Hand-over note, after the visit to the line integrator

He is building a thick-film line for one customer's site. He needs a stacking loader: a machine that takes printed ceramic plates out of slotted magazines, one at a time, and passes them to a dryer in rows of four. Two people do this by hand now and smear the prints.

- **Plates:** alumina, 101.6 mm square, 0.8 mm thick, 31 g, paste wet on top. Nothing may touch the printed face.
- **Magazines:** we supply ten, to the outline his printer uses: 130 x 120 x 300 mm, 50 slots at 5 mm pitch, usable either end up. Wet plates lie in every fourth slot. Allow 5 kg a magazine and 0.2 kg a row.
- **Heights:** single plates travel 930 mm above the floor, his line standard. The dryer's belt is at 1,020 mm and takes rows up to 450 mm wide. Its draught must be kept off waiting prints.
- **Output:** a row every 30 s, 4,000 hours a year.
- **Attendance:** at least six magazines without help. One operator swaps empties for full ones at one place while the machine runs.
- **Site:** 1,550 mm wide, 1,850 deep, 1,700 high. The way in is a 1,200 mm door and a goods lift that takes 400 kg.
- **Services:** 230 V single-phase, 170 W; air at 5 bar. It must exchange ready signals with the dryer.
- **Safety:** ISO 12100, finger gaps to ISO 13854, emergency stops at the operator's end and the dryer end.

We expect twenty a year. He will pay about €48,000, so our works cost has to stay under €30,000.

We are a special-machine builder with sheet-metal, welding, machining, wiring and assembly shops. Foundries, moulders, extruders, gear cutters, coaters, printers of plastic and metal parts, and the usual catalogue houses all deliver to us.

# The design

### Wet on top, so work from below and by the edges

A row weighs only 4 x 31 g = 0.12 kg. The magazines are the real load: about 2.0 kg empty and 3.5 kg with 50 plates. The two fixed heights mean that every row must rise 90 mm.

| Choice | Taken | Alternative | Why it loses |
|---|---|---|---|
| Reaching each slot | Magazine rises past a fixed ejector | Ejector travels 245 mm | Plates must still leave at 930 mm |
| Magazine flow | Two lanes, 140 mm apart | One straight lane | Six full and six empty fit in 1,440 mm, but empties end beyond the lift, away from the full ones |
| Taking a plate out | Hook draws it from the track side | Pusher from behind | Its drive would stand over the lane where empties are lifted out |
| Raising a row | Pads below, combs under the edges | Suction from above | Touches the print |
| Two-position moves | Seven air cylinders | Seven electric axes | Seven more motors and drivers, against the cost aim |
| Body | Two cabinets | One | 1,377 mm over the feet; the door is 1,200 |

### Fifty heights, one hook

The lanes lie at 604 mm. The lowest slot is 26.5 mm up the magazine, so it needs 930 - 604 - 26.5 = 299.5 mm of lift; the stroke is 308. An air cylinder can't stop at fifty heights, so a stepper turns a 16 x 5 ball screw through a 1:1 belt, with a power-off brake. Two 20 mm shafts guide the lift. A slit plate at slot pitch confirms each height.

Magazines are emptied from the top down. The magazine waits 5 mm low while the hook goes in, 2.2 mm above the plate. It then rises, and the hook pulls on the plate's back edge. A sprung plunger yields at 3.1 N (0.24 N/mm x 13 mm), and a sensor reverses the stroke 3 mm later. On the way in the hook is rigid, and the 10 mm cylinder pushes with up to 39 N. That can break a plate in its way, so the controller must let it in only at a confirmed height and with the gap sensor clear.

Two cones centre the magazine from above, sliding it on a PTFE-coated platform. A sheet shroud hangs from the platform and fills the deck's opening at every height, with 2 mm gaps.

### Full in, empty out, side by side

A belt-driven carriage under the deck pushes the full magazines. Up to six stand in the lane and one on the lift. The incoming magazine pushes the empty one off; one cylinder shifts it across and another sends it back beside the full ones. The seventh empty moves a sprung feeler, which reports a full lane. The feed slots run on 25 mm beyond the fingers.

### From single file to rows

Two round belts carry plates to a stop. Four pads raise the row 95 mm. Two combs close, reaching 5.3 mm under each edge, and a bridge carries the row 350 mm to a flat belt at 1,021 mm. This belt steps 104 mm a row, through a gate whose shutter stands 44 mm above it and adjusts by 10 mm each way against the draught.

### What each axis needs and has

| Axis | Needs | Rated / peak |
|---|---|---|
| Feed | Six full of 5 kg and one empty of 2 kg, friction 0.35: 110 N | 120 / 188 N (3 N m on 15.9 mm radius) |
| Lift | About 12 kg with payload: 120 N | 450 / 680 N |
| Clamp | Slide 5 kg, friction 0.2: 10 N | 70 / 100 N |
| Ejector | 3.8 N at the trip point | 23 / 33 N pulling |
| Track belts | Under 0.1 N m | 0.9 N m |
| Cross shift | One empty: 7 N | 105 / 150 N |
| Return | Seven empties and feeler: 67 N | 140 / 200 N |
| Row lift | About 6 N | 140 / 200 N |
| Transfer | 2.5 kg at 2 m/s²: 5 N | 70 / 100 N |
| Combs | A few newtons | 33 / 48 N |
| Bed | About 0.1 N m | 3 N m |

The feed belt pulls its pulley with 250 N, but the gearhead bears only 60 N sideways. The pulley therefore has its own shaft in two bearings, behind a jaw coupling.

### Twenty a year: no tooling

Castings, mouldings and extrusions would each need a pattern, mould or die. Flat cut shapes and bent sheet need none.

| Pieces | Material | Process and shape |
|---|---|---|
| Frames | Mild steel S235, 40 mm tube | Sawn, drilled, welded; rivet nuts, as 2.5 mm walls are too thin to tap |
| Covers, panels, door | Steel DC01, 1.5 mm | Laser cut, bent, painted; slots on the low cabinet take up weld errors |
| Rear top, shroud, combs, wear strips | Stainless 304 | Laser cut, bent where needed |
| Deck, lift plates, track sides | Aluminium 6061-T6 | Cut from plate, bored, tapped |
| Magazines | Aluminium 6061-T6 | Milled |
| Lift shafts, ejector rods | Hardened shaft steel | Ground bar, ends turned and tapped |
| Track rollers, plunger, pull rods | Stainless 303 | Turned |
| Hook, row pads, row stop | Acetal, kind to alumina edges | Milled or turned |
| Clamp pad | Rubber | Cut |

Guided twin-rod cylinders, rails, ball bushes, motors, valves, castors and feet are bought.

### Stopping without dropping anything

Apart from the mains inlet at the back, the mains parts sit on a pan behind a locked door, with one controller and the first valves. A second, identical controller in the tall cabinet runs rows and bed and exchanges signals with the dryer. The signal wires run on from their terminal strip to a five-pole socket in the tall cabinet's right side; if they ended at the strip, the fitter on site would have to take off its cover and find the lead a way out. Two contactors cut all drives; the lift brake closes and the air is vented. The row valves have closed centres, so a held row stays held until they leak down; how long that takes is to be tested. The air they trap needs a release valve, which isn't in the model yet. Cables and tubes to the lift, ejector and gripper hang in loops.

### Order of building, and reaching things later

1. Weld and paint the frames; fit feet, castors and the electrical pan.
2. Build the lift on the bench and bolt it in. Fit the deck with its drives, then the platform, panels and hoods.
3. Tie the tall frame on below. Build track, ejector, bed and transfer on its top plate and set that down.
4. Fit the doweled upper tie, which keeps lift and track in line.

For moving, the ties come off and the lines between the cabinets are disconnected. The door lifts off. A window in the top plate gives access to the bed belt from below.

### Against the brief

| Target | Verdict |
|---|---|
| Printed face untouched | To be tested; the opening comb passes only 1.2 mm above the edge of the previous row; a belt step above 113 mm would take that row clear. The far comb then draws back 1.2 mm above the new prints; if it touches them, the head bar needs a lifting stroke |
| Magazine outline, 50 slots | Met: 130 x 120 x 300 mm, slots at 5 mm pitch, 26.5 mm from either end |
| 5 kg magazine, 0.2 kg row | To be tested; the feed is tightest, with 110 of its rated 120 N at the assumed friction, and a peak of 188 N. Dry aluminium on steel can reach 0.6 at rest, which takes all 188 N, so the wear strips need a slippery facing or the feed a stronger motor |
| 930 and 1,020 mm; row width | Met: 930 and 1,021 mm on adjustable feet; row 408 mm wide |
| Draught | To be tested with the dryer |
| Row every 30 s | To be tested; 23 s calculated: four draws 10.4, run-in at most 5.6, row lift and combs 3.7, share of magazine change 3.2 |
| 4,000 hours a year | To be tested; 480 plates an hour give the ejector 1.9 million strokes, so its bushes and cylinder are wear parts, whose change interval is still to be worked out |
| Six magazines unattended | Met: seven, or six if two empties stay behind the guards |
| One place to swap | Place: met, the lanes lie side by side. Swapping while the machine runs: missed until the lid under Safety is worked out; the pusher must draw back before the lid opens, the lid must be shut again for each magazine change, every 98 s at 13 plates a magazine, and the guards will cover the two empties beside lift and ejector |
| Site size | Met as drawn: 1,377 x 1,659 x 1,504 mm over feet, buttons and inlet; the guards may add 173 x 191 x 196 mm at most |
| 1,200 mm door | Met as drawn: the wider half is 1,040 mm; guards must add under 160 mm or come off |
| 400 kg | Estimated at 310 kg without magazines and guards, which leaves 90 kg for the guards; to be weighed with them |
| 230 V, 170 W | To be tested; at full output the 150 W supply, at 88 per cent efficiency, draws 150 / 0.88 = 170 W and leaves nothing over, so the loads must be added up |
| 5 bar air | Met: all cylinder forces are taken at 5 bar |
| Dryer signals | To be tested; a 5 m lead with open ends comes in the box and plugs into the socket. The integrator has still to name the dryer's terminals and voltage |
| Safety | Stops at both ends: met. Finger gaps and risk assessment: missed; the lanes, track and transfer stand open, and feed and return can push with 188 and 200 N. Before release, interlocked guards must enclose lift, ejector, track and transfer, with no reach through the openings for magazines and rows, and an interlocked lid over the lanes must stop feed, cross shift and return while the rest runs on. Still to be worked out are the guards' frames, doors and switches, the depth of both openings against reach, and a safety circuit for the lid alone: one relay now cuts all drives together, and the feed motor and the cross and return valves share a supply with the track motor. The model below has none of these yet, and they add cost and weight |
| €30,000 | Not costed; served by air cylinders, untooled sheet and repeated pieces; parts and shop hours, guards included, must be priced before release |

The row also drops 3 mm from the combs on to the belt. That comes of simple combs and stays open: it has to be tried for chipped edges. The ledges pass only 2 mm above the belt, so if edges chip, the head bar needs a short lowering stroke, and the belt a step above 113 mm, so that the lowered comb opens clear of the previous row.

design.py (build123d, millimetres) builds the pieces and their assembly, and ends with product, the parts list, where each made piece names the folder of its shop programs. Part 1 of 7:

FILE: design.py
"""Magazine loader for thick-film substrates: two magazine lanes, screw lift, ejector, belt track, row lift, row transfer and belt bed."""
import math
from collections import namedtuple

from build123d import *


# Sizes stand in the machine's frame. A Room gives a piece's extent along x, y and z; its lowest corner is the piece's origin.
Room = namedtuple("Room", "x y z")
Screws = namedtuple("Screws", "standard d length way at")
Gearhead = namedtuple("Gearhead", "d boss pcd screw length motor shaft")
CAP, BUTTON, SUNK = "ISO4762", "ISO7380", "ISO10642"
UP, DOWN, RIGHT, LEFT, BACK, FRONT = (0, 0, 1), (0, 0, -1), (1, 0, 0), (-1, 0, 0), (0, 1, 0), (0, -1, 0)
PITCH = {3: 0.5, 4: 0.7, 5: 0.8, 6: 1, 8: 1.25, 12: 1.75, 16: 2}
CLEARANCE = {3: 3.4, 4: 4.5, 5: 5.5, 6: 6.6, 8: 9}
RIVET_NUT = {5: (7, 9.8, 5.5), 6: (9, 11.2, 6.5)}  # hole, length as set, length of thread
CLINCH_NUT = {3: (4.2, 6.3, 1.5), 4: (5.4, 7.9, 2)}  # hole, body, height
WASHER_T = 1.6  # ISO 7089, M6
OVERSIZE, DOWEL_D = 9, 5  # the hole of an M6 screw that lets its piece be set; ISO 2338 m6 pins in H7 holes


def span(middle, width):
    return (middle - width / 2, middle + width / 2)


def run(start, length):
    return tuple(sorted((start, start + length)))


def mid(ends):
    return sum(ends) / 2


def size(ends):
    return ends[1] - ends[0]


def inset(ends, by):
    return (ends[0] + by, ends[1] - by)


def grid(*axes):
    xs, ys, zs = [a if isinstance(a, (tuple, list, range)) else [a] for a in axes]
    return [(x, y, z) for x in xs for y in ys for z in zs]


def circle_of(plane, diameter, angles, z=0):
    return [tuple(plane.from_local_coords((diameter / 2 * math.cos(math.radians(a)), diameter / 2 * math.sin(math.radians(a)), z))) for a in angles]


DIAGONALS = (45, 135, 225, 315)

# Stock
SHEET, PAN_SHEET = 1.5, 2  # bent with an inner radius of one thickness
TUBE, TUBE_WALL, TUBE_R = 40, 2.5, 4
LIP = 15
RUNNING, PRESS, LEAD_IN = 0.04, 0.02, 0.5  # taken off a shaft that slides in a bush; taken off a seat that grips; chamfer of a seat

# Low cabinet
LOW_W, LOW_L, STEP_X, STEP_Y = 450, 1550, 70, 570
HEM_Z, SEAM_Z, RIM_Z, HOOD_Z, HOOD_L = 100, 447, 624, 736, 192
RIM_X = 100
DECK_Z, DECK_T = 600, 10
TROUGH_Z = DECK_Z + 2
INSIDE = SHEET + TUBE / 2
NEAR_X, FAR_X, RIGHT_X = INSIDE, STEP_X + INSIDE, LOW_W - INSIDE  # centre lines of the frame
FRONT_Y, LIFT_Y, MID_Y, BACK_Y = INSIDE, 290, STEP_Y - INSIDE, LOW_L - INSIDE
LOWER_Z, UPPER_Z = HEM_Z + TUBE / 2, DECK_Z - DECK_T - TUBE / 2
BAY_Y, BEYOND_Y = 1040, MID_Y + TUBE
RIGHT_RAIL = Room(span(RIGHT_X, TUBE), (SHEET, LOW_L - SHEET), span(UPPER_Z, TUBE))
NEAR_RAIL = Room(span(NEAR_X, TUBE), inset((0, STEP_Y), 2 * SHEET), RIGHT_RAIL.z)
FAR_RAIL = Room(span(FAR_X, TUBE), (STEP_Y - SHEET, LOW_L - SHEET), RIGHT_RAIL.z)
WIDE_CROSS = Room((NEAR_RAIL.x[1], RIGHT_RAIL.x[0]), span(LIFT_Y, TUBE), span(LOWER_Z, TUBE))
NARROW_CROSS = Room((FAR_RAIL.x[1], RIGHT_RAIL.x[0]), span(BACK_Y, TUBE), WIDE_CROSS.z)
POST_Z = (WIDE_CROSS.z[1], RIGHT_RAIL.z[0])
LOW_POSTS = [(NEAR_X, FRONT_Y, 0), (NEAR_X, MID_Y, 0), (FAR_X, BEYOND_Y, 0), (RIGHT_X, FRONT_Y, 90), (RIGHT_X, MID_Y, 90), (RIGHT_X, BACK_Y, 180), (FAR_X, BACK_Y, 270)]
PANEL_HOLES_Z, COVER_HOLES_Z, COVER_Y = (160, 430), (465, 530), inset((0, LOW_L), 160)
PANEL_SLOT, SEAM = 3, 1  # each cover is screwed on by itself, through slots that take up the welded frame's errors
LOWER, UPPER = (HEM_Z, SEAM_Z), (SEAM_Z + SEAM, HOOD_Z)
FRONT_PANEL = Room((0, LOW_W), run(0, SHEET), LOWER)
BACK_PANEL = Room((STEP_X, LOW_W), run(LOW_L, -SHEET), LOWER)
RIGHT_PANEL = Room(run(LOW_W, -SHEET), (2, LOW_L - 2), LOWER)
LEFT_PANEL = Room(run(STEP_X, SHEET), (STEP_Y - SHEET, LOW_L - 2), LOWER)
DOOR, DOOR_LIP = Room(run(0, SHEET), (2, STEP_Y), LOWER), 10  # unlocked, the door tilts out 3 degrees on its hooks, clear of the cover above, and lifts off
HOOK_Y = span(STEP_Y / 2, 330)  # clear of the front foot's stem
DOOR_HOOK = Room((SHEET, NEAR_RAIL.x[1] + SHEET + 4), span(HOOK_Y[0], 100), (POST_Z[0] - 10, POST_Z[0] + 25))
LOCK_Y, LOCK_Z, LOCK_D, LOCK_L = span(STEP_Y / 2, 410), 397, 16, 16
LOCK_CATCH = Room(run(LOCK_L, -3), run(FRONT_Y + TUBE / 2, 20), span(LOCK_Z, 34))
NEAR_COVER = Room(DOOR.x, (0, STEP_Y), UPPER)
FAR_COVER = Room(LEFT_PANEL.x, (STEP_Y + SEAM / 2, LOW_L), UPPER)
RIGHT_COVER = Room(RIGHT_PANEL.x, (0, LOW_L), UPPER)
NEAR_HOOD = Room(inset((0, LOW_W), SHEET + SEAM), (0, HOOD_L), UPPER)
FAR_HOOD = Room(inset((STEP_X, LOW_W), SHEET + SEAM), (LOW_L - HOOD_L, LOW_L), UPPER)
HOOD_SLOT = Room(span(115, 20), run(FAR_HOOD.y[0], SHEET), span(635, 8))
LIFT_GUARD = Room(inset(WIDE_CROSS.x, 2), inset((FRONT_Y, MID_Y), -15), run(HEM_Z, -SHEET))  # the floor under the mains parts and the lift belt
INLET_AT, REGULATOR_AT = (170, LOW_L, 300), (330, LOW_L - SHEET, 300)
LINK_Y, LINK_Z, GROMMET_D = 760, 300, 30  # the cables between the cabinets

# Keypad
CONSOLE_X, CONSOLE_Z, CONSOLE_TOP, CONSOLE_KNEE_Z, CONSOLE_SLOPE = (90, 395), (450, 690), 25, 500, 18
CONSOLE_OUT = CONSOLE_TOP + (CONSOLE_Z[1] - CONSOLE_KNEE_Z) * math.tan(math.radians(CONSOLE_SLOPE))
CONSOLE = Room(inset(CONSOLE_X, SHEET), (-CONSOLE_OUT, 0), CONSOLE_Z)
CONSOLE_PATH = [(0, CONSOLE_Z[1]), (-CONSOLE_TOP, CONSOLE_Z[1]), (-CONSOLE_OUT, CONSOLE_KNEE_Z), (-CONSOLE_OUT, CONSOLE_Z[0]), (0, CONSOLE_Z[0])]
CHEEK = Room(run(CONSOLE_X[0], SHEET), CONSOLE.y, CONSOLE_Z)
SLOPE = Plane((mid(CONSOLE_X), -(CONSOLE_TOP + CONSOLE_OUT) / 2, (CONSOLE_Z[1] + CONSOLE_KNEE_Z) / 2), RIGHT, (0, -math.cos(math.radians(CONSOLE_SLOPE)), math.sin(math.radians(CONSOLE_SLOPE))))
FACE_W, FACE_H, FACE_T, FACE_WINDOW = 286, 180, 2, (258, 160)
FACE = SLOPE.offset(FACE_T)
FACE_HOLES = grid(span(0, FACE_W - 12), (0, *span(0, FACE_H - 16)), 0)
KEYS, KEY = grid(range(-105, -14, 30), range(45, -58, -34), 0), 19
KEY_FRAME, KEY_PROUD = Room(span(-60, 126), span(-6, 138), (0, 0.5)), 1.5
DISPLAY_AT, DISPLAY = (60, 44), (50, 19)
TOGGLE_AT, BUTTONS_AT, STOP_AT, COLLAR_T = (108, 44), [(30, 2), (68, 2)], (28, -54), 2
STANDOFFS, STANDOFF_L, STANDOFF_D = [(-120, 64), (-120, -72), (-4, -72), (-60, -6), (-4, 64), (90, 64)], 10, 4.2
KEY_BOARD = [(-126, -78), (2, -78), (2, 28), (96, 28), (96, 72), (-126, 72)]
KEY_SOCKETS = {"line": (-30, -72), "power": (18, 35), "start": (-4, 27), "halt": (-4, -5)}
BOARD_T = 1.6

# Castors and feet
FOOT_PLATE_W, FOOT_PLATE_L, FOOT_PLATE_T, FOOT_APART, FRONT_FEET_Y, STEM_HOLE = 60, 150, 10, 100, 185, 18
CASTOR_D, CASTOR_W, CASTOR_TRAIL = 75, 25, 30

# Magazines and lanes
MAG_L, MAG_W, MAG_H, MAG_T = 130, 120, 300, 8
SLOTS, SLOT_PITCH, SLOT_H, SLOT_DEEP = 50, 5, 2, 3
FIRST_SLOT = (MAG_H - (SLOTS - 1) * SLOT_PITCH - SLOT_H) / 2  # the slots are centred, so a magazine may stand on either end
SLOT_Z = FIRST_SLOT - MAG_T + SLOT_H / 2
MAG_INSIDE, MAG_SCREW_X, MAG_GRIP_D, MAG_BEVEL = 96.5, 100, 40, 1  # a plate has 0.9 of side play; the bevel rides over the joints in the lanes
CONE_X, CONE_Y, CONE_D, CONE_SINK, CONE_TIP = 45, 30, 12, 2, 3  # the cones find a magazine that stands 6.5 off
KEYWAY_W, KEYWAY_DEEP = 11, 3.5  # takes the platform's key
SUBSTRATE, SUBSTRATE_T = 101.6, 0.8  # 4 inch alumina plate
FEED_X, LANE_PITCH, STATION_Y, STATION_GAP, PASS_Z = 317, 140, 405, 2, 930
RETURN_X, WAIT_Y, SPENT_Y = FEED_X - LANE_PITCH, STATION_Y + MAG_W + STATION_GAP, STATION_Y - MAG_W - STATION_GAP
CROSSED, RETURNED = 6, 8
MAGAZINES = [(FEED_X, STATION_Y), (FEED_X, WAIT_Y), *[(FEED_X, WAIT_Y + k * MAG_W) for k in range(2, 6)], (FEED_X - CROSSED, SPENT_Y), *[(RETURN_X, SPENT_Y + RETURNED + k * MAG_W) for k in range(3)]]
SKIP, NEXT_SLOT = 4, 28
LOADS = [[], range(0, NEXT_SLOT + 1, SKIP), *[range(0, SLOTS, SKIP)] * 4]
DECK = Room((3, LOW_W - 3), (3, LOW_L - 3), run(DECK_Z, -DECK_T))
DECK_HOLE = (RETURN_X + 80, 110, DECK_Z)  # cable way
WEAR_W, WEAR_T, WEAR_L, WEAR_GAUGE, WEAR_HOLES = 20, 4, 860, 100, (20, 160, 340, 520, 700, 840)  # magazines slide on stainless rails: a full lane of 229 N drags with 80 N
LANE_Z = DECK_Z + WEAR_T
WEAR_STRIPS = grid(span(FEED_X, WEAR_GAUGE), WAIT_Y - MAG_W / 2, DECK_Z) + grid(span(RETURN_X, WEAR_GAUGE), STATION_Y - MAG_W / 2, DECK_Z)
CROSSING_PLATE = Room((RETURN_X - MAG_L / 2, 424), inset(span(SPENT_Y + 1, MAG_W), 0.5), (DECK_Z, LANE_Z))
SENSOR_Z, SLOT_W, RUN_OUT = LANE_Z - 1.5, 11, 25  # sensors look up at a magazine's foot; a slot runs on 25 beyond its finger, as ISO 13854 asks
GUIDE_W, GUIDE_H, GUIDE_L, GUIDE_HOLES, GUIDE_BEVEL = 8, 20, 860, range(30, 831, 200), (3, 6)
CROSSING = (SPENT_Y - MAG_W / 2 - 1, STATION_Y - MAG_W / 2 + 3)  # the cones draw the full magazine in, and so push the empty one 3 clear of the guides' ends
GUIDES = [(RETURN_X - LANE_PITCH / 2, CROSSING[1]), (FEED_X - LANE_PITCH / 2, CROSSING[1]), (FEED_X + LANE_PITCH / 2, 480)]
SHORT_GUIDE_L, SHORT_GUIDE_HOLES, RETURN_PAD_W = 120, (20, 100), 100
SHORT_GUIDES = [Location((GUIDES[0][0], CROSSING[0], DECK_Z)), Location((RETURN_PAD_W / 2 + RETURN_X + 4 + SHORT_GUIDE_L, CROSSING[0] - GUIDE_W / 2, DECK_Z), (0, 0, 90))]
LANE_STOP = Room(span(RETURN_X, LANE_PITCH), run(CROSSING[1] + GUIDE_L + 2, 20), run(DECK_Z, 25))
# The seventh empty magazine pushes a sprung feeler back by 12, and the lane sensor sees its tail bar
STOPS_APART, FEELER_T, FEELER_TRAVEL, FEELER_ROD_D, FEELER_PIN = 60, 10, 15, 10, (8, 24)
FEELER_SPRING_L, FEELER_SPRING_FREE, FEELER_SPRING_D, FEELER_WIRE, FEELER_COILS = 24, 35, 13, 0.8, 5  # both press with 9 N at rest and 19 N pushed back
FEELER_RODS_Y = (LANE_STOP.y[0] - FEELER_SPRING_L, LANE_STOP.y[1] + STOPS_APART)
FEELER_BAR = Room(span(RETURN_X, 120), run(FEELER_RODS_Y[0], -FEELER_T), run(LANE_STOP.z[1], -20))
FEELER_RODS, FEELER_END = grid(span(RETURN_X, 50), FEELER_RODS_Y[0], mid(FEELER_BAR.z)), FEELER_RODS_Y[1] + FEELER_T
FEELER_PIN_AT = (RETURN_X, FEELER_END + FEELER_TRAVEL + FEELER_PIN[0] / 2, DECK.z[0])
LANE_SENSORS = [(FEED_X + 32, WAIT_Y - 16, SENSOR_Z), (RETURN_X + 32, FEELER_END + 9, SENSOR_Z)]  # under the waiting magazine, and behind the tail bar

# Feed
FEED_RANGE = (-720, 20)
PUSH_Y = MAGAZINES[5][1] + MAG_W / 2
CARRIAGE_Y = PUSH_Y + 190
RAIL_X, RAIL_Y, RAIL_HOLES, BLOCK_H, BLOCK_HOLES = span(FEED_X, 100), (610, 1430), range(660, 1381, 60), 28, 26
RAIL_W, RAIL_GRIP = 15, 9.7
RAIL_DOWELS = grid(RAIL_X[0] - (RAIL_W + DOWEL_D) / 2, (640, 1020, 1400), DECK.z[0] - 3.5)  # the left rail lies against these pins, and the carriage sets the right one
CARRIAGE = Room(span(FEED_X, 140), span(CARRIAGE_Y, 70), run(DECK.z[0] - BLOCK_H, -10))
PUSHER = Room(span(FEED_X, 120), run(PUSH_Y, 6), (LANE_Z + 2, LANE_Z + 45))
FINGER_X, FINGER_LEG, FINGER_ARM_Z = span(FEED_X, 40), span(CARRIAGE_Y, 40), LANE_Z + 6
FINGER = Room(span(FINGER_X[0], 8), (PUSHER.y[1], FINGER_LEG[1]), (CARRIAGE.z[1], LANE_Z + 36))
BELT_PITCH, BELT_W, BELT_BACK, BELT_LAND, BELT_TOOTH = 5, 10, 0.5, 0.5, [(0.888, 1.2), (1.325, 0)]  # T5
PULLEY_L, PULLEY_HUB, PULLEY_MID = 21, 6, 13.5
FEED_TEETH, FEED_C, FEED_MOTOR_Y = 20, 880, CARRIAGE_Y + 100
FEED_Z = CARRIAGE.z[0] - BELT_BACK - FEED_TEETH * BELT_PITCH / (2 * math.pi)
BELT_CLAMP = Room(span(FEED_X, 28), span(CARRIAGE_Y, 50), run(CARRIAGE.z[0], -8))
CLAMP_CHANNEL, TOOTH_GROOVE, GROOVE_DEPTH = BELT_W + 0.6, 3, 2.3
CLAMP_TEETH = [BELT_CLAMP.y[0] + (k + 0.5) * BELT_PITCH for k in range(10)]
FEED_PULLEY_X, DRIVE_SEAT, DRIVE_BEARING_W, DRIVE_LIP = FEED_X - PULLEY_MID, 19, 6, 1.5  # F698 bearings carry the belt's 250 N; the gearhead bears only 60 N sideways
BEARING_BLOCK = Room(run(FEED_PULLEY_X - 3, -25), span(FEED_MOTOR_Y, 44), (515, DECK.z[0]))
BEARINGS_X = inset(BEARING_BLOCK.x, -DRIVE_LIP)
COUPLING_D, COUPLING_X, COUPLING_GRIP = 20, run(BEARINGS_X[0] - 3, -26), 11
COUPLING_SCREWS = inset((0, size(COUPLING_X)), 4)
MOTOR_BRACKET = Room(run(COUPLING_X[0] - 1, -8), BEARING_BLOCK.y, (510, DECK.z[0]))
FEED_SHAFT_X = (COUPLING_X[1] - COUPLING_GRIP, FEED_PULLEY_X + PULLEY_L)
RING_GROOVE_D, RING_GROOVES = 7.6, [run(x - FEED_SHAFT_X[0], width) for x, width in zip(BEARINGS_X, (-0.9, 0.9))]  # DIN 471, 8 x 0.8
FEED_FLATS, FLAT_AT = [(0, COUPLING_GRIP), run(size(FEED_SHAFT_X), -PULLEY_L)], 3
IDLER_Y, IDLER_TRAVEL = FEED_MOTOR_Y - FEED_C, 8
IDLER_BRACKET = Room(run(FEED_PULLEY_X - 1, -8), (IDLER_Y - 26, IDLER_Y + 20), (520, DECK.z[0]))
FEED_DRIVE = Plane((MOTOR_BRACKET.x[0], FEED_MOTOR_Y, FEED_Z), FRONT, RIGHT)
MOTOR_SHAFT = 8
FEED_GEAR = Gearhead(36, 22, 28, 3, 39.5, 71, MOTOR_SHAFT)
END_SENSOR_AT = [(FEED_X + 76, CARRIAGE_Y + end, DECK.z[0]) for end in FEED_RANGE]

# Lane change
TWIN_W, TWIN_H, TWIN_BODY, TWIN_PLATE, TWIN_HOLES = 58, 20, 48, 10, 20
RETURN_STROKE, CROSS_STROKE = 125, LANE_PITCH + 5  # the finger parks 4 clear of the feed lane
CROSS_HOME = CROSSED + CROSS_STROKE - LANE_PITCH
CROSS_T, CROSS_BLADE, CROSS_BACK, CROSS_SLOT = 3, 8, 12, 5  # a fork of sheet; the slots for its two blades are too narrow for a finger
CROSS_FINGER = Room(run(FEED_X - CROSSED + MAG_L / 2, CROSS_BACK + CROSS_T), span(SPENT_Y, 68), (DECK.z[0] - TWIN_H + 1, LANE_Z + 10))
CROSS_BLADES_Y, CROSS_WAY = inset(CROSS_FINGER.y, CROSS_T / 2), inset((RETURN_X + MAG_L / 2, CROSS_FINGER.x[0] + CROSS_HOME + CROSS_BLADE), -RUN_OUT)
RETURN_PAD = Room(span(RETURN_X, RETURN_PAD_W), run(SPENT_Y + RETURNED - MAG_W / 2, -8), (LANE_Z + 2, LANE_Z + 30))
CROSS_UNIT = Plane((RETURN_X + MAG_L / 2 + CROSS_BACK, SPENT_Y, DECK.z[0]), RIGHT, DOWN)
RETURN_UNIT = Plane((RETURN_X, RETURN_PAD.y[0] - RETURNED, LANE_Z), BACK, UP)
RETURN_SPACER = Room(span(RETURN_X, TWIN_W), run(RETURN_UNIT.origin.Y - TWIN_PLATE - 2, 2 - TWIN_BODY - RETURN_STROKE), (DECK_Z, LANE_Z))

# Lift
LIFT_STROKE, LEAD, LIFT_TEETH, LIFT_C = 308, 5, 20, 75  # the lowest slot needs 299.5, and the top sensor trips at 303
SCREW_X = FEED_X - 88
LIFT_MOTOR_X = SCREW_X - LIFT_C
LIFT_BASE = Room((116, 295), (WIDE_CROSS.y[0], NEAR_RAIL.y[1]), run(POST_Z[0], 20))
LIFT_HEAD, HEAD_CORNER = Room((170, LIFT_BASE.x[1]), (324, 517), (570, 585)), (SCREW_X + 19, 484)
NUT_PLATE, NUT_PLATE_NECK = Room((200, 358), span(STATION_Y, 160), run(187, 12)), (292, span(STATION_Y, 104))
PLATFORM = Room((FEED_X - 63, FEED_X + 87), span(STATION_Y, 138), run(LANE_Z, -12))
PLATFORM_Y, EAR_X, LIFT_GAP = span(STATION_Y, 118), FEED_X + 68, 2
SHAFT_D, SHAFT_Y, SHAFT_SEAT, LIFT_POST_D = 20, span(STATION_Y, 110), 3, 20  # shafts and posts stand in bored seats, which bring the head over the base
SHAFT_Z, PLATFORM_POST_Z = inset((LIFT_BASE.z[1], LIFT_HEAD.z[0]), -SHAFT_SEAT), inset((NUT_PLATE.z[1], PLATFORM.z[0]), -SHAFT_SEAT)
SHAFTS, LIFT_POSTS, PLATFORM_POSTS = grid(SCREW_X, SHAFT_Y, 0), grid(185, span(STATION_Y, 130), 0), grid((270, 345), span(STATION_Y, 76), 0)
SHROUD = Room(PLATFORM.x, PLATFORM.y, run(PLATFORM.z[0], -LIFT_STROKE - 8))  # hangs flush from the platform, and fills the deck's opening at every height
SHROUD_TAB_X, SHROUD_TAB = (285, 330), 16
APRON = Room(run(PLATFORM.x[1] + LIFT_GAP, 12), PLATFORM.y, (DECK_Z, 905))  # a smooth wall from the deck to the track, so that the platform rises under no edge
FOOT_KEY, KEY_TAPER = Room(span(FEED_X, KEYWAY_W - 1), span(STATION_Y, 106), run(LANE_Z, 3)), (3, 20)
BUSH_D, BUSH_L, BUSH_PCD, NUT_D, NUT_PCD = 32, 72, 43, 28, 38
BUMPER_T = LIFT_HEAD.z[0] - BUSH_L - NUT_PLATE.z[0] - LIFT_STROKE
THRUST_D, THRUST_W, THRUST_LIP, FLOAT_D, CAP_D, CAP_T = 28, 8, 24, 26, 54, 5
STEPPER, STEPPER_L, STEPPER_HOLES, STEPPER_PILOT, BRAKE_PCD = 56.4, 76, 47.14, 38.1, 48  # NEMA 23, with its encoder
STEPPER_PLATE = Room(run(LIFT_BASE.x[0], 84), span(STATION_Y, 100), run(LIFT_BASE.z[0], -5))
LIFT_DRIVE = Plane((LIFT_MOTOR_X, STATION_Y, LIFT_BASE.z[0]), RIGHT, DOWN)
LIFT_PULLEY_GAP = 9
SLIT_PLATE = Room(run(LIFT_BASE.x[1], 1), run(LIFT_HEAD.y[1], -25), (LIFT_BASE.z[0] + 2, LIFT_HEAD.z[1] + 2))
FORK_AT = (SLIT_PLATE.x[0] - 13, SLIT_PLATE.y[0] - 19, NUT_PLATE.z[1])
BUFFERS, HOME_AT = grid(275, span(STATION_Y, 132), LIFT_BASE.z[1]), (278, STATION_Y, NUT_PLATE.z[0] - 7)  # an overrun meets the buffers at 2 and ends at 5, short of the sensor
TOP_SENSOR_AT = (SCREW_X - 25, SHAFT_Y[1], LIFT_HEAD.z[0] - 8)  # sees the far ball bush arrive
STATION_SENSOR_AT, GAP_SENSOR_AT = (FEED_X - 18, STATION_Y + 28, SENSOR_Z), (FEED_X + 77, STATION_Y - 30, SENSOR_Z)  # the second looks up the magazine's face, for a plate that stands out toward the track

# Clamp
CLAMP_STROKE, CLAMP_X, CLAMP_BODY, CLAMP_OUT = 20, FEED_X + 63, 60, 26.5
PULL_D, PULL_AT, PULL_BUSH_D = 10, grid(FEED_X + 77, span(STATION_Y, 116), 0), 12
CLAMP_PAD = Room(span(FEED_X + 58, 12), span(STATION_Y, 80), run(LANE_Z + MAG_H, 3))
CLAMP_PLATE = Room((FEED_X + 34, PLATFORM.x[1] - 1), span(STATION_Y, 132), run(CLAMP_PAD.z[1], 8))
CLAMP_YOKE, YOKE_BAR = Room((CLAMP_X - 9, PLATFORM.x[1] - 4), span(STATION_Y, 130), run(PLATFORM.z[0] - CLAMP_BODY - CLAMP_OUT, -10)), 12
CONES, CONE_SHANK, CONE_Z = grid(FEED_X + CONE_X, span(STATION_Y, 2 * CONE_Y), CLAMP_PLATE.z[0]), 8, (-15, -7)

# Tall cabinet
TALL_X, TALL_Y, TALL_Z = (570, 1360), (30, 1365), 792
TOP_PLATE = Room(TALL_X, TALL_Y, run(TALL_Z, -6))
TALL_XS, TALL_YS, TALL_ZS = inset(TALL_X, INSIDE), inset(TALL_Y, INSIDE), (LOWER_Z, TOP_PLATE.z[0] - TUBE / 2)
TALL_RAIL = Room(span(TALL_XS[0], TUBE), inset(TALL_Y, 2 * SHEET), span(TALL_ZS[1], TUBE))
TALL_CROSS = Room(inset(TALL_XS, TUBE / 2), span(TALL_YS[0], TUBE), TALL_RAIL.z)
TALL_POST = Room(TALL_RAIL.x, TALL_CROSS.y, inset(TALL_ZS, TUBE / 2))
WRAP = 50
TALL_END = Room(TALL_X, run(TALL_Y[0], WRAP), (HEM_Z, TOP_PLATE.z[0]))
TALL_SIDE = Room(run(TALL_X[0], SHEET), inset(TALL_Y, WRAP + 1), TALL_END.z)
TIE_Y = span(mid(TALL_Y), 600)
TIE_PLATE = Room((RIGHT_RAIL.x[0], TALL_RAIL.x[1]), span(TIE_Y[0], 80), run(HEM_Z, -8))
TIE_HOLES_Y = [y for middle in TIE_Y for y in span(middle, 50)]
UPPER_TIE, TIE_FOOT, TIE_HEAD = Room((394, 665), span(580, 20), (DECK_Z, TALL_Z + 26)), (33, 41), (100, 115)  # doweled to deck and top plate, it keeps lift, ejector and track in line
TIE_DOWELS = [(436, mid(UPPER_TIE.y), DECK_Z), (600, mid(UPPER_TIE.y), TALL_Z)]
BESIDE = (TUBE + FOOT_PLATE_W) / 2
TALL_FEET_Y, TALL_CASTORS_X = inset(TALL_YS, BESIDE), inset(TALL_X, 120)
FOOT_PLATES = [(FAR_X + BESIDE, 1425, 90), (RIGHT_X - BESIDE, 1425, 90), *grid(TALL_CASTORS_X[0], TALL_FEET_Y, 0)]  # x, y and turn; each takes a castor and a foot
FOOT_PADS = grid((NEAR_X, RIGHT_X), FRONT_FEET_Y, HEM_Z - FOOT_PLATE_T) + grid(TALL_XS[1], TALL_FEET_Y, HEM_Z - FOOT_PLATE_T)  # feet that stand under a rail
FRONT_CASTORS = grid(span(LOW_W / 2, 220), LIFT_Y - BESIDE, HEM_Z)
CASTOR_PLATES = FRONT_CASTORS + grid(TALL_CASTORS_X[1], TALL_FEET_Y, HEM_Z)

# Table
LEFT_WALL = Room((756, 771), (90, 570), (TALL_Z, 1087))
TABLE, TABLE_STEP_X = Room((LEFT_WALL.x[1], 1330), (100, 590), run(LEFT_WALL.z[1], -12)), 990
RIGHT_WALL = Room((1283, 1298), (TABLE.y[0], LEFT_WALL.y[1]), (TALL_Z, TABLE.z[0]))
EDGE_BAR = Room(TABLE.x, (LEFT_WALL.y[0], TABLE.y[0]), (1018, TABLE.z[1]))
RIB_Y, WALL_HOLES_Y, WALL_HOLES_Z = 158, (302, 446), (980, 1052)
LEFT_ARCH, RIGHT_ARCH, ARCH_Z, ARCH_R = (325, 538), (338, 472), 966, (70, 25)
RIB = Room((LEFT_WALL.x[1], RIGHT_WALL.x[0]), span(RIB_Y, 10), (965, TABLE.z[0]))
CORNER_BLOCK = Room(run(RIGHT_WALL.x[0], -50), run(RIGHT_WALL.y[0], 25), (975, 1005))
JUNCTION = Room((830, 1075), (150, 235), (TALL_Z, 852))
STRIP_AT = (915, 180, TALL_Z)
CLIP_T, CLIP_Y, CLIPS = 1.2, 312, {6: STRIP_AT[0] - 40, 4: STRIP_AT[0] + 30}  # cable diameter: x
TOP_HOLES = [(1040, 186, TALL_Z), (1240, 1215, TALL_Z), (725, 610, TALL_Z), (1298, 610, TALL_Z)]  # cable ways
DRYER_SOCKET_AT, DRYER_SOCKET_L = (TALL_X[1], 1100, 400), 16  # the lead to the dryer plugs in here

# Track
TRACK_GAP, ROLLER_X, ROUND_BELT, ROLLER_D, BELT_Y = 105, (425, 1235), 3, 20, span(STATION_Y, 84)
ROLLER_Z = PASS_Z - (ROLLER_D + ROUND_BELT) / 2
TRACK_Y = span(STATION_Y, TRACK_GAP)
NEAR_SIDE = Room(inset(ROLLER_X, -15), run(TRACK_Y[0], -8), (870, PASS_Z + 4))
FAR_SIDE = Room(NEAR_SIDE.x, run(TRACK_Y[1], 8), NEAR_SIDE.z)
BELT_RAIL = Room(inset(ROLLER_X, 20), run(TRACK_Y[0], 15), run(PASS_Z - ROUND_BELT, -8))
ROW_X, ROW, ROW_PITCH = 1005, 4, 102  # four plates queue up against a stop
ROW_XS = [ROW_X + (k - (ROW - 1) / 2) * ROW_PITCH for k in range(ROW)]
ROW_STOP = Room(run(ROW_X + ROW * ROW_PITCH / 2, 8), span(STATION_Y, 50), NEAR_SIDE.z)
PEDESTAL_T = 15
PEDESTAL_X = (679, ROW_STOP.x[0] - PEDESTAL_T / 2)
TRACK_FOOT = Room(span(PEDESTAL_X[0], 134), span(STATION_Y, 136), run(TALL_Z, 8))
PEDESTAL = Room(span(PEDESTAL_X[0], PEDESTAL_T), TRACK_Y, (TRACK_FOOT.z[1], 902))
TRACK_TEETH, TRACK_C, TRACK_SLANT = 20, 165, 26
TRACK_GEAR = Gearhead(42, 25, 35, 4, 41.5, 67, MOTOR_SHAFT)  # bears 120 N at the middle of its shaft, and 90 N at the belt, which pulls with 70 N
TRACK_WAY = Vector(math.cos(math.radians(TRACK_SLANT)), 0, -math.sin(math.radians(TRACK_SLANT)))
TRACK_DRIVE = Plane(Vector(ROLLER_X[0], NEAR_SIDE.y[0], ROLLER_Z) + TRACK_WAY * TRACK_C, -TRACK_WAY, FRONT)
DRIVE_PLATE = Room((535, 613), run(NEAR_SIDE.y[0], -4), (805, 900))
TRACK_PULLEY_GAP = 5
ROLLER_OD, JOURNAL_D, ROLLER_SEAT, BEARING_LIP, BELT_GROOVES = ROLLER_D + 1, 8, 16, 1.1, span(0, size(BELT_Y))  # F688 bearings
ROLLER_END, DRIVE_END = TRACK_GAP / 2 + 6, TRACK_GAP / 2 + size(NEAR_SIDE.y) + TRACK_PULLEY_GAP + PULLEY_L
DRIVE_FLAT = Room(span(0, JOURNAL_D), (FLAT_AT, JOURNAL_D / 2), run(DRIVE_END, -PULLEY_L - 1))
PLUG_BOX = Room((632, 744), run(NEAR_SIDE.y[0], -22), (842, 910))
AMPLIFIER = Room((995, 1192), PLUG_BOX.y, (820, 905))
TRIMMERS = grid((1038, 1090), AMPLIFIER.y[0], 855)

# Ejector: a blade reaches over the uppermost plate, and its hook draws that plate out on to the track
EJECT_STROKE, EJECT_Y, YIELD, DIP = 160, 515, 12, 5  # the magazine stands lower by the dip while the hook goes in
BEAM = Room((330, 750), span(EJECT_Y, 66), run(LANE_Z + MAG_H + 4, 12))
BEAM_POSTS, COLUMN_D = grid((595, 725), EJECT_Y + 16, TALL_Z), 30
EJECT_HEAD = Room((335, 445), BEAM.y, run(BEAM.z[1], 40))
ROD_D, ROD_Y, ROD_X, ROD_Z, ROD_BUSH_D = 12, span(EJECT_Y, 36), (330, 610), PASS_Z + 16, 16
EJECT_ARM = Room(run(ROD_X[1], 20), (STATION_Y - 20, EJECT_Y + 30), span(ROD_Z, 20))
JOINT_D, JOINT_L, JOINT_SOCKET, JOINT_STUD = 12, 17, 6, 8  # a floating joint keeps side loads from the piston rod
NOSE_BLOCK = Room(run(EJECT_ARM.x[1] + JOINT_L + 10, 12), BEAM.y, EJECT_HEAD.z)
STEM_D, PLUNGER_D, GROOVE_D = 6, 16, 4
SPRING_L, SPRING_FREE, SPRING_D, SPRING_WIRE, SPRING_COILS = 22, 35, 9, 0.6, 8  # yields at 3.1 N, trips the sensor at 3.8 N, and leaves 9 mm for the valve to reverse
PLUNGER_AT = Plane((EJECT_ARM.x[1], STATION_Y, ROD_Z), FRONT, RIGHT)
PLUNGER_TAIL, PLUNGER_HEAD = -size(EJECT_ARM.x), SPRING_L + 20
CLIP_GROOVE, JAM_GROOVE = run(PLUNGER_TAIL, -0.8), (-7, -3)  # DIN 6799; the jam sensor sees the second groove pass, and the controller latches that
HOOK_T, HOOK_CLEAR = 8, 3  # the hook goes right through the magazine, so that it gets behind a plate wherever that lies in its slot
BLADE = Room((FEED_X - MAG_L / 2 - HOOK_CLEAR - HOOK_T + EJECT_STROKE, EJECT_ARM.x[1] + PLUNGER_HEAD), span(STATION_Y, 16), run(PASS_Z + 7, 3))
HOOK = Room(run(BLADE.x[0], HOOK_T), BLADE.y, (PASS_Z - 2, BLADE.z[0]))
HOOK_WAY = Room(inset(HOOK.x, -HOOK_CLEAR), inset(HOOK.y, -6), CLAMP_PLATE.z)  # lets the clamp plate rise past the parked hook
BLADE_WAY = Room(EJECT_ARM.x, inset(BLADE.y, -0.3), (EJECT_ARM.z[0], BLADE.z[1] + 0.2))  # keeps the blade level
BLADE_SEAT = Room(span(0, PLUNGER_D), (ROD_Z - BLADE.z[1], PLUNGER_D), (SPRING_L - 1, PLUNGER_HEAD))
VALVE = Room((688, 768), run(BEAM.y[0], 18), run(BEAM.z[1], 34))

# Row lift
RAISE_STROKE, RAISE_DOWN, ROW_PAD_D, ROW_PAD_T = 100, 5, 40, 6  # the pads park 5 under the belts
ROW_BAR = Room(span(ROW_X, 340), span(STATION_Y, TWIN_H), run(PASS_Z - ROW_PAD_T, -10))
RAISE_UNIT = Plane((ROW_X, ROW_BAR.y[1], ROW_BAR.z[0] - RAISE_DOWN), UP, FRONT)
ROW_STAND, STAND_SHOULDER = Room(span(ROW_X, 130), run(ROW_BAR.y[1], 12), (760, 895)), 30
RAISE_WINDOW = Room(span(ROW_X, TWIN_W + 8), (ROW_BAR.y[0] - 8, ROW_STAND.y[1] + 3), TOP_PLATE.z)

# Row transfer: two combs take the raised row by its edges, and carry it from the track to the bed
TRANSFER_STROKE = 350
HEAD_Y = STATION_Y + TRANSFER_STROKE
SLIDE_Y, SLIDE_Z = HEAD_Y - 180, 1030
RIGHT_RAIL_PLATE = Room(run(RIGHT_WALL.x[0], -12), (170, 630), (ARCH_Z, TABLE.z[0]))
LEFT_RAIL_PLATE, UPSTAND = Room(run(LEFT_WALL.x[1], 12), (RIGHT_RAIL_PLATE.y[0], 702), (ARCH_Z, 1113)), (615, 1024)
SLIDE_X = (LEFT_RAIL_PLATE.x[1], RIGHT_RAIL_PLATE.x[0])
SLIDE_RAIL_Y, SLIDE_RAIL_HOLES = (190, 610), range(220, 581, 60)
HEAD_BAR = Room(span(ROW_X, 150), run(HEAD_Y - 30, -20), run(TABLE.z[0] - 2, -15))
BRIDGE, BRIDGE_W = Room(inset(SLIDE_X, BLOCK_H), (SLIDE_Y - 35, HEAD_BAR.y[1]), run(HEAD_BAR.z[0], -8)), 70
BRIDGE_CHEEK = Room(run(BRIDGE.x[0], 10), span(SLIDE_Y, 60), run(BRIDGE.z[0], -60))
CHEEKS_INSIDE = inset(BRIDGE.x, size(BRIDGE_CHEEK.x))
RODLESS, RODLESS_END, RODLESS_TUBE = Room(run(SLIDE_X[1], -26), RIGHT_RAIL_PLATE.y, span(986, 36)), 25, 18
RODLESS_SLIDER = Room(run(BRIDGE.x[1], 26), BRIDGE_CHEEK.y, inset(RODLESS.z, 1))
GRIPPER, JAW_STROKE, PINION_D = Room(span(0, 40), span(0, 60), (6, 25)), 8, 8
GRIPPER_HOLES, JAW_HOLES = grid(span(0, 20), GRIPPER.y[0], 20.5), grid(span(0, 20), 11, 0)
COMB_T, COMB_GAP, COMB_LEDGE, COMB_ROOT = 1, 104, 7.5, 60  # shut, the ledges reach 5 under a plate that has 1.2 of play each side
COMB = Room(span(ROW_X, 400), (HEAD_Y + JAW_STROKE + 3, HEAD_Y + JAW_STROKE + COMB_GAP / 2 + COMB_T), (1023, BRIDGE.z[0] - 3))
GRIPPER_AT = Vector(ROW_X, HEAD_Y, COMB.z[1])
HEAD_SENSOR_AT = (975, 512, TABLE.z[0])  # sees the head bar go by: the combs are then clear of the track
ISLAND, ISLAND_PITCH = Room(run(SLIDE_X[0], 92), (620, 700), (1077, 1101)), 18
ISLAND_XS, SUPPLY_X, G_EIGHTH = [ISLAND.x[0] + 29 + k * ISLAND_PITCH for k in range(4)], ISLAND.x[0] + 10, 9.7
ISLAND_PORTS = grid(ISLAND_XS, ISLAND.y[0], inset(ISLAND.z, 6))[:-1]  # two each for combs, transfer and row lift, and the air for the ejector's valve
ELBOW_AT, THROTTLES = (SUPPLY_X, ISLAND.y[0], mid(ISLAND.z)), grid(SUPPLY_X, (636, 670), ISLAND.z[1])

# Rear top and post
REAR_TOP = Room(TALL_X, (670, TALL_Y[1]), (980, 1020))
REAR_POSTS = grid(TALL_XS, inset(REAR_TOP.y, INSIDE), TALL_Z)
SIDE_SKIRT = Room(run(TALL_X[0] + 6, 25), inset(REAR_TOP.y, 38), (TALL_Z, 1000))
END_SKIRT = Room(inset(TALL_X, 38), run(REAR_TOP.y[0] + 6, 25), (TALL_Z, REAR_TOP.z[0] + 3))
SKIRT_HEADS = [(990, 847), (1267, 886)]
KNOB_ON_TOP, KNOB_D, KNOB_H = (660, 1080, REAR_TOP.z[1]), 45, 55
MAST_FLANGE = Room((1296, 1356), (1172, 1258), run(REAR_TOP.z[1], 6))
MAST, MAST_WALL, MAST_R = Room(run(1320, 30), span(mid(MAST_FLANGE.y), 30), (TALL_Z + 4, 1500)), 2, 3
MAST_AT, SPIGOT_D, SPIGOT_H = (mid(MAST.x), mid(MAST.y)), 25, 40  # the mast runs on down to a spigot, so that the thin top takes no bending
POST_BOX = Room((1203, MAST.x[0]), run(MAST.y[0], 55), (1110, 1285))
BOX_BASE = Room(POST_BOX.x, (POST_BOX.y[0] + SHEET, POST_BOX.y[1]), inset(POST_BOX.z, SHEET))
BOX_X, BOX_Z, BOX_GLAND, MAST_HOLE_Z, GLAND_D = 1296, (1224, 1180, 1146), (1250, 1222), (900, 1060), 16

# Bed: a belt slides on the rear top, and steps the rows through the gate to the dryer
BED_X, BED_T, BED_ROWS, BED_PITCH = span(ROW_X, 440), 1, 6, 104
BED_Z, BED_SIDES = REAR_TOP.z[1] + BED_T, inset(BED_X, -5)
BED_LOAD = [(x, HEAD_Y + k * BED_PITCH, BED_Z) for k in range(BED_ROWS) for x in ROW_XS]
DRUM_D, DRUM_Y, DRUM_JOURNAL, DRUM_CROWN, TAIL_D, TAIL_Y, TAIL_AXLE, TAKE_UP = 50, 710, 10, (0.6, 60), 30, 1395, 12, 12
DRUM_AT, TAIL_AT = (ROW_X, DRUM_Y, REAR_TOP.z[1] - DRUM_D / 2), (ROW_X, TAIL_Y, REAR_TOP.z[1] - TAIL_D / 2)
DRUM_SEAT, DRUM_BEARING_W, DRUM_FLAT_AT, ROLLER_FACE = 22, 6, 4, size(BED_X) + 4  # F6900 bearings
BED_STAND, STAND_KNEE = Room(run(BED_SIDES[1], 10), (690, 880), (TALL_Z, REAR_TOP.z[1] - PAN_SHEET)), 850
DRUM_ENDS = (-size(BED_SIDES) / 2 - DRUM_BEARING_W, BED_STAND.x[1] - ROW_X + TRACK_PULLEY_GAP + PULLEY_L)
DRUM_FLAT = Room(span(0, DRUM_JOURNAL), (DRUM_FLAT_AT, DRUM_JOURNAL / 2), run(DRUM_ENDS[1], -PULLEY_L - 1))
BED_C, BED_SLANT = 300, 20
BED_GEAR, BED_FLAT_AT = Gearhead(52, 32, 40, 5, 84, 67, 12), 5  # three stages; bears 450 N at the middle of its shaft, and 300 N at the belt, which pulls with 250 N
BED_WAY = Vector(0, math.sin(math.radians(BED_SLANT)), -math.cos(math.radians(BED_SLANT)))
BED_DRIVE = Plane(Vector(BED_STAND.x[1], *DRUM_AT[1:]) + BED_WAY * BED_C, -BED_WAY, RIGHT)
BED_MOTOR_PLATE = Room(run(BED_STAND.x[1], 4), span(BED_DRIVE.origin.Y, 60), (682, 842))
BED_WINDOWS = [Room(run(BED_STAND.x[1] - 2, 34), (752, 850), TOP_PLATE.z), Room((800, 1200), (780, 1280), TOP_PLATE.z)]  # for the drive, and to reach the belt from below
BED_GUIDE, BED_GUIDE_H = Room(run(BED_SIDES[0], -10), (DRUM_Y, TAIL_Y + 20), (TAIL_AT[2] - 15, REAR_TOP.z[1] + 10)), 10
BED_GUIDES_X = inset(BED_SIDES, -size(BED_GUIDE.x) / 2)
GATE, GATE_WAY = Room(span(ROW_X, 484), run(REAR_TOP.y[1] + 5, 10), (BED_GUIDE.z[1], 1122)), (inset(BED_X, -2), 1088)
SHUTTER, SHUTTER_TRAVEL = Room(inset(GATE.x, 2), run(GATE.y[0], -SHEET), (1065, GATE.z[1])), 20  # keeps the dryer's draught off the wet prints
GATE_BAR = Room(inset(GATE.x, 4), run(SHUTTER.y[0], -6), (1089, 1119))
ROW_PAN, ROW_BOARD = Room((1240, 1267), span(550, 240), (605, TOP_PLATE.z[0])), Plane((1267, 550, 690), BACK, RIGHT)

# Electrical pan
PAN = Room((NEAR_RAIL.x[1], 112), inset((FRONT_Y, MID_Y), -15), (146, 545))  # its lips lie on the posts' inner faces
PAN_X, PAN_Y, PAN_SILL_X = PAN.x[1] - PAN_SHEET, inset((FRONT_Y, MID_Y), TUBE / 2 + 5), 50
PAN_HOLES = LINK_WAY, LIFT_WAY, SIGNAL_WAY, MOTOR_WAY, AIR_WAY = [(130, 470), (175, 470), (220, 470), (415, 520), (470, 520)]
MAINS_WAY, MAINS_GLAND_D = (495, 285), 16
TAG_T, STUD_D = 0.8, 4
EARTHS = {"Electrical pan": (Plane((PAN_X, 505, 166), FRONT, LEFT), PAN_SHEET), "Door": (Plane((SHEET, 440, 300), DOWN, RIGHT), SHEET), "Back panel": (Plane((235, LOW_L - SHEET, 300), LEFT, FRONT), SHEET)}  # bare face, sheet
SUPPLY_AT, BOARD_AT, BOARD_SIZE = (150, 215), (165, 355), (220, 140)
BOARD_HOLES = grid((0, *span(0, BOARD_SIZE[0] - 10)), (0, *span(0, BOARD_SIZE[1] - 10)), 0)
SENSOR_SOCKETS = ("front end", "back end", "wait", "lane", "home", "top", "slot", "station", "gap")
SOCKETS = {**{name: (-86 + 4 * k, -61) for k, name in enumerate(("control", "ground", "contactor", "drives"))}, "link": (42, -60), "valves": (-82, 62),
           **{name: (-103, y) for name, y in (("stepper", 42), ("feed", 18), ("track", -18), ("brake", -36))},
           **{name: (x, 62) for name, x in zip(SENSOR_SOCKETS, (*range(-56, 0, 14), *range(14, 71, 14)))},
           **{name: (103, y) for name, y in (("keypad", 45), ("clamp", 18), ("cross", -16), ("return", -36))}}
UNITS = {"Mains filter": (275, 210, 44, 70, 30), "Contactor-1": (325, 215, 45, 70, 66), "Contactor-2": (375, 215, 45, 70, 66), "Breaker": (425, 215, 36, 85, 68), "Terminal block": (485, 215, 60, 45, 40),
         "Safety relay": (315, 350, 45, 76, 80), "Dump valve": (375, 350, 40, 70, 50), "Valve manifold": (465, 365, 90, 100, 50), "Stepper driver": (330, 490, 100, 76, 34)}  # y, z, width, height, depth
UNIT_EAR = 3


def on_pan(y, z):
    return Plane((PAN_X, y, z), FRONT, LEFT)


def points_on(plane, points, z=0):
    return [tuple(plane.from_local_coords((p[0], p[1], z))) for p in points]


def at_height(points, z):
    return [(p[0], p[1], z) for p in points]


def twin_holes(stroke):
    return grid((-TWIN_PLATE - 17, -TWIN_PLATE - TWIN_BODY - stroke + 20), span(0, TWIN_HOLES), 0)


# Screws: standard, thread, length, the way they point, and the middle of each bearing face. All that move or shake, and all set screws, go in with threadlocker.
SCREWS = {
    "Front screw": Screws(BUTTON, 5, 12, BACK, grid((NEAR_X, RIGHT_X), 0, PANEL_HOLES_Z)),
    "Back screw": Screws(BUTTON, 5, 12, FRONT, grid((FAR_X, RIGHT_X), LOW_L, PANEL_HOLES_Z)),
    "Left screw": Screws(BUTTON, 5, 12, RIGHT, grid(STEP_X, (BEYOND_Y, BACK_Y), PANEL_HOLES_Z) + grid(STEP_X, BAY_Y, LOWER_Z)),
    "Right screw": Screws(BUTTON, 5, 12, LEFT, grid(LOW_W, (FRONT_Y, MID_Y, BACK_Y), PANEL_HOLES_Z) + grid(LOW_W, BAY_Y, LOWER_Z)),
    "Near cover screw": Screws(BUTTON, 5, 12, RIGHT, grid(0, (FRONT_Y, MID_Y), COVER_HOLES_Z[0]) + grid(0, COVER_Y[0], UPPER_Z)),
    "Far cover screw": Screws(BUTTON, 5, 12, RIGHT, grid(STEP_X, (BEYOND_Y, BACK_Y), COVER_HOLES_Z[0]) + grid(STEP_X, (BAY_Y, COVER_Y[1]), UPPER_Z)),
    "Right cover screw": Screws(BUTTON, 5, 12, LEFT, grid(LOW_W, (FRONT_Y, MID_Y, BACK_Y), COVER_HOLES_Z[0]) + grid(LOW_W, (BAY_Y, *COVER_Y), UPPER_Z)),
    "Near hood screw": Screws(BUTTON, 5, 12, BACK, grid((NEAR_X, RIGHT_X), 0, COVER_HOLES_Z)),
    "Far hood screw": Screws(BUTTON, 5, 12, FRONT, grid((FAR_X, RIGHT_X), LOW_L, COVER_HOLES_Z)),
    "Face screw": Screws(BUTTON, 3, 6, tuple(-FACE.z_dir), points_on(FACE, FACE_HOLES)),
    "Key board screw": Screws(BUTTON, 3, 6, tuple(FACE.z_dir), points_on(FACE, STANDOFFS, -STANDOFF_L - BOARD_T)),
    "Guard screw": Screws(BUTTON, 5, 12, UP, grid(inset(LIFT_GUARD.x, 50), (FRONT_Y, LIFT_Y, MID_Y), LIFT_GUARD.z[0])),
    "Deck screw": Screws(CAP, 6, 25, DOWN, grid(RIGHT_X, (100, 500, 900, 1450), DECK_Z) + grid(NEAR_X, (100, 500), DECK_Z) + grid(FAR_X, (900, 1450), DECK_Z)),

    "Guide screw": Screws(SUNK, 4, 20, UP, [(x, y + along, DECK.z[0]) for x, y in GUIDES for along in GUIDE_HOLES] + [p for place in SHORT_GUIDES for p in points_on(Plane(place), grid(0, SHORT_GUIDE_HOLES, 0), -DECK_T)]),
    "Wear strip screw": Screws(SUNK, 3, 10, DOWN, [(x, y + along, LANE_Z) for x, y, _ in WEAR_STRIPS for along in WEAR_HOLES]),
    "Crossing screw": Screws(SUNK, 3, 10, DOWN, grid((125, 205, 290, 370), inset(CROSSING_PLATE.y, 10), LANE_Z) + grid((290, 410), SPENT_Y, LANE_Z)),
    "Apron screw": Screws(SUNK, 5, 20, UP, grid(mid(APRON.x), (*inset(APRON.y, 14), *inset(APRON.y, 50)), DECK.z[0])),
    "Lane stop screw": Screws(CAP, 6, 35, DOWN, grid(inset(LANE_STOP.x, 25), run(mid(LANE_STOP.y), STOPS_APART), LANE_STOP.z[1])),
    "Feeler screw": Screws(SUNK, 5, 20, BACK, [(x, FEELER_BAR.y[0], z) for x, _, z in FEELER_RODS]),
    "Tail bar screw": Screws(SUNK, 5, 20, FRONT, [(x, FEELER_END, z) for x, _, z in FEELER_RODS]),
    "Rail screw": Screws(CAP, 4, 16, UP, grid(RAIL_X, RAIL_HOLES, DECK.z[0] - RAIL_GRIP)),
    "Carriage screw": Screws(CAP, 4, 14, UP, [p for x in RAIL_X for p in grid(span(x, BLOCK_HOLES), span(CARRIAGE_Y, BLOCK_HOLES), CARRIAGE.z[0])]),
    "Finger screw": Screws(CAP, 4, 20, UP, grid(FINGER_X, inset(FINGER_LEG, 8), CARRIAGE.z[0])),
    "Pusher screw": Screws(SUNK, 4, 16, BACK, grid(FINGER_X, PUSH_Y, (FINGER_ARM_Z + 7, FINGER.z[1] - 7))),
    "Belt clamp screw": Screws(CAP, 3, 16, UP, grid(inset(BELT_CLAMP.x, 4.5), inset(BELT_CLAMP.y, 6), BELT_CLAMP.z[0])),
    "Bracket screw": Screws(SUNK, 4, 20, DOWN, grid(mid(MOTOR_BRACKET.x), inset(MOTOR_BRACKET.y, 9), DECK_Z) + grid(mid(IDLER_BRACKET.x), run(IDLER_BRACKET.y[0] + 9, 18), DECK_Z)),
    "Block screw": Screws(SUNK, 6, 25, DOWN, grid(mid(BEARING_BLOCK.x), inset(BEARING_BLOCK.y, 8), DECK_Z)),
    "Feed motor screw": Screws(CAP, 3, 14, LEFT, circle_of(FEED_DRIVE, FEED_GEAR.pcd, DIAGONALS, size(MOTOR_BRACKET.x))),
    "Idler screw": Screws(CAP, 6, 20, RIGHT, [(IDLER_BRACKET.x[0] - WASHER_T, IDLER_Y, FEED_Z)]),
    "End sensor screw": Screws(CAP, 3, 14, UP, [(x, y + 8, z - 8) for x, y, z in END_SENSOR_AT]),
    "Cross cylinder screw": Screws(CAP, 4, 25, UP, points_on(CROSS_UNIT, twin_holes(CROSS_STROKE), TWIN_H)),
    "Return cylinder screw": Screws(CAP, 4, 20, UP, points_on(RETURN_UNIT, twin_holes(RETURN_STROKE), -WEAR_T - DECK_T)),
    "Cross finger screw": Screws(BUTTON, 4, 12, LEFT, grid(CROSS_FINGER.x[1], span(SPENT_Y, 16), DECK.z[0] - TWIN_H / 2)),
    "Return pad screw": Screws(SUNK, 4, 16, FRONT, grid(span(RETURN_X, 16), RETURN_PAD.y[1], LANE_Z + TWIN_H / 2)),
    "Lift base screw": Screws(CAP, 6, 35, DOWN, grid(inset(LIFT_BASE.x, 25), (LIFT_Y, MID_Y), LIFT_BASE.z[1] + WASHER_T)),
    "Post foot screw": Screws(CAP, 8, 35, UP, at_height(LIFT_POSTS, LIFT_BASE.z[0])),
    "Post head screw": Screws(SUNK, 8, 30, DOWN, at_height(LIFT_POSTS + SHAFTS, LIFT_HEAD.z[1])),
    "Bearing cap screw": Screws(SUNK, 4, 16, DOWN, circle_of(Plane((SCREW_X, STATION_Y, LIFT_BASE.z[1] + CAP_T)), 39, DIAGONALS)),
    "Ball nut screw": Screws(CAP, 5, 20, UP, circle_of(Plane((SCREW_X, STATION_Y, NUT_PLATE.z[0] - 10)), NUT_PCD, DIAGONALS)),
    "Bush screw": Screws(CAP, 5, 14, UP, [p for shaft in at_height(SHAFTS, NUT_PLATE.z[0] - 2.9) for p in circle_of(Plane(shaft), BUSH_PCD, DIAGONALS)]),
    "Shaft foot screw": Screws(CAP, 8, 35, UP, at_height(SHAFTS, LIFT_BASE.z[0])),
    "Nut plate screw": Screws(CAP, 8, 25, UP, at_height(PLATFORM_POSTS, NUT_PLATE.z[0])),
    "Platform screw": Screws(SUNK, 8, 25, DOWN, at_height(PLATFORM_POSTS, LANE_Z)),
    "Shroud screw": Screws(BUTTON, 4, 8, UP, grid(inset(SHROUD_TAB_X, 8), inset(PLATFORM_Y, 10), SHROUD.z[1] - SHEET)),
    "Foot key screw": Screws(SUNK, 3, 10, DOWN, grid(FEED_X, span(STATION_Y, 50), FOOT_KEY.z[1])),
    "Top sensor screw": Screws(CAP, 3, 14, UP, [tuple(Vector(TOP_SENSOR_AT) + (0, 8, 0))]),
    "Stepper screw": Screws(CAP, 4, 10, DOWN, grid(span(LIFT_MOTOR_X, STEPPER_HOLES), span(STATION_Y, STEPPER_HOLES), LIFT_BASE.z[0] + 5)),
    "Stepper plate screw": Screws(CAP, 5, 16, UP, grid(inset(STEPPER_PLATE.x, 10), inset(STEPPER_PLATE.y, 9), STEPPER_PLATE.z[0])),
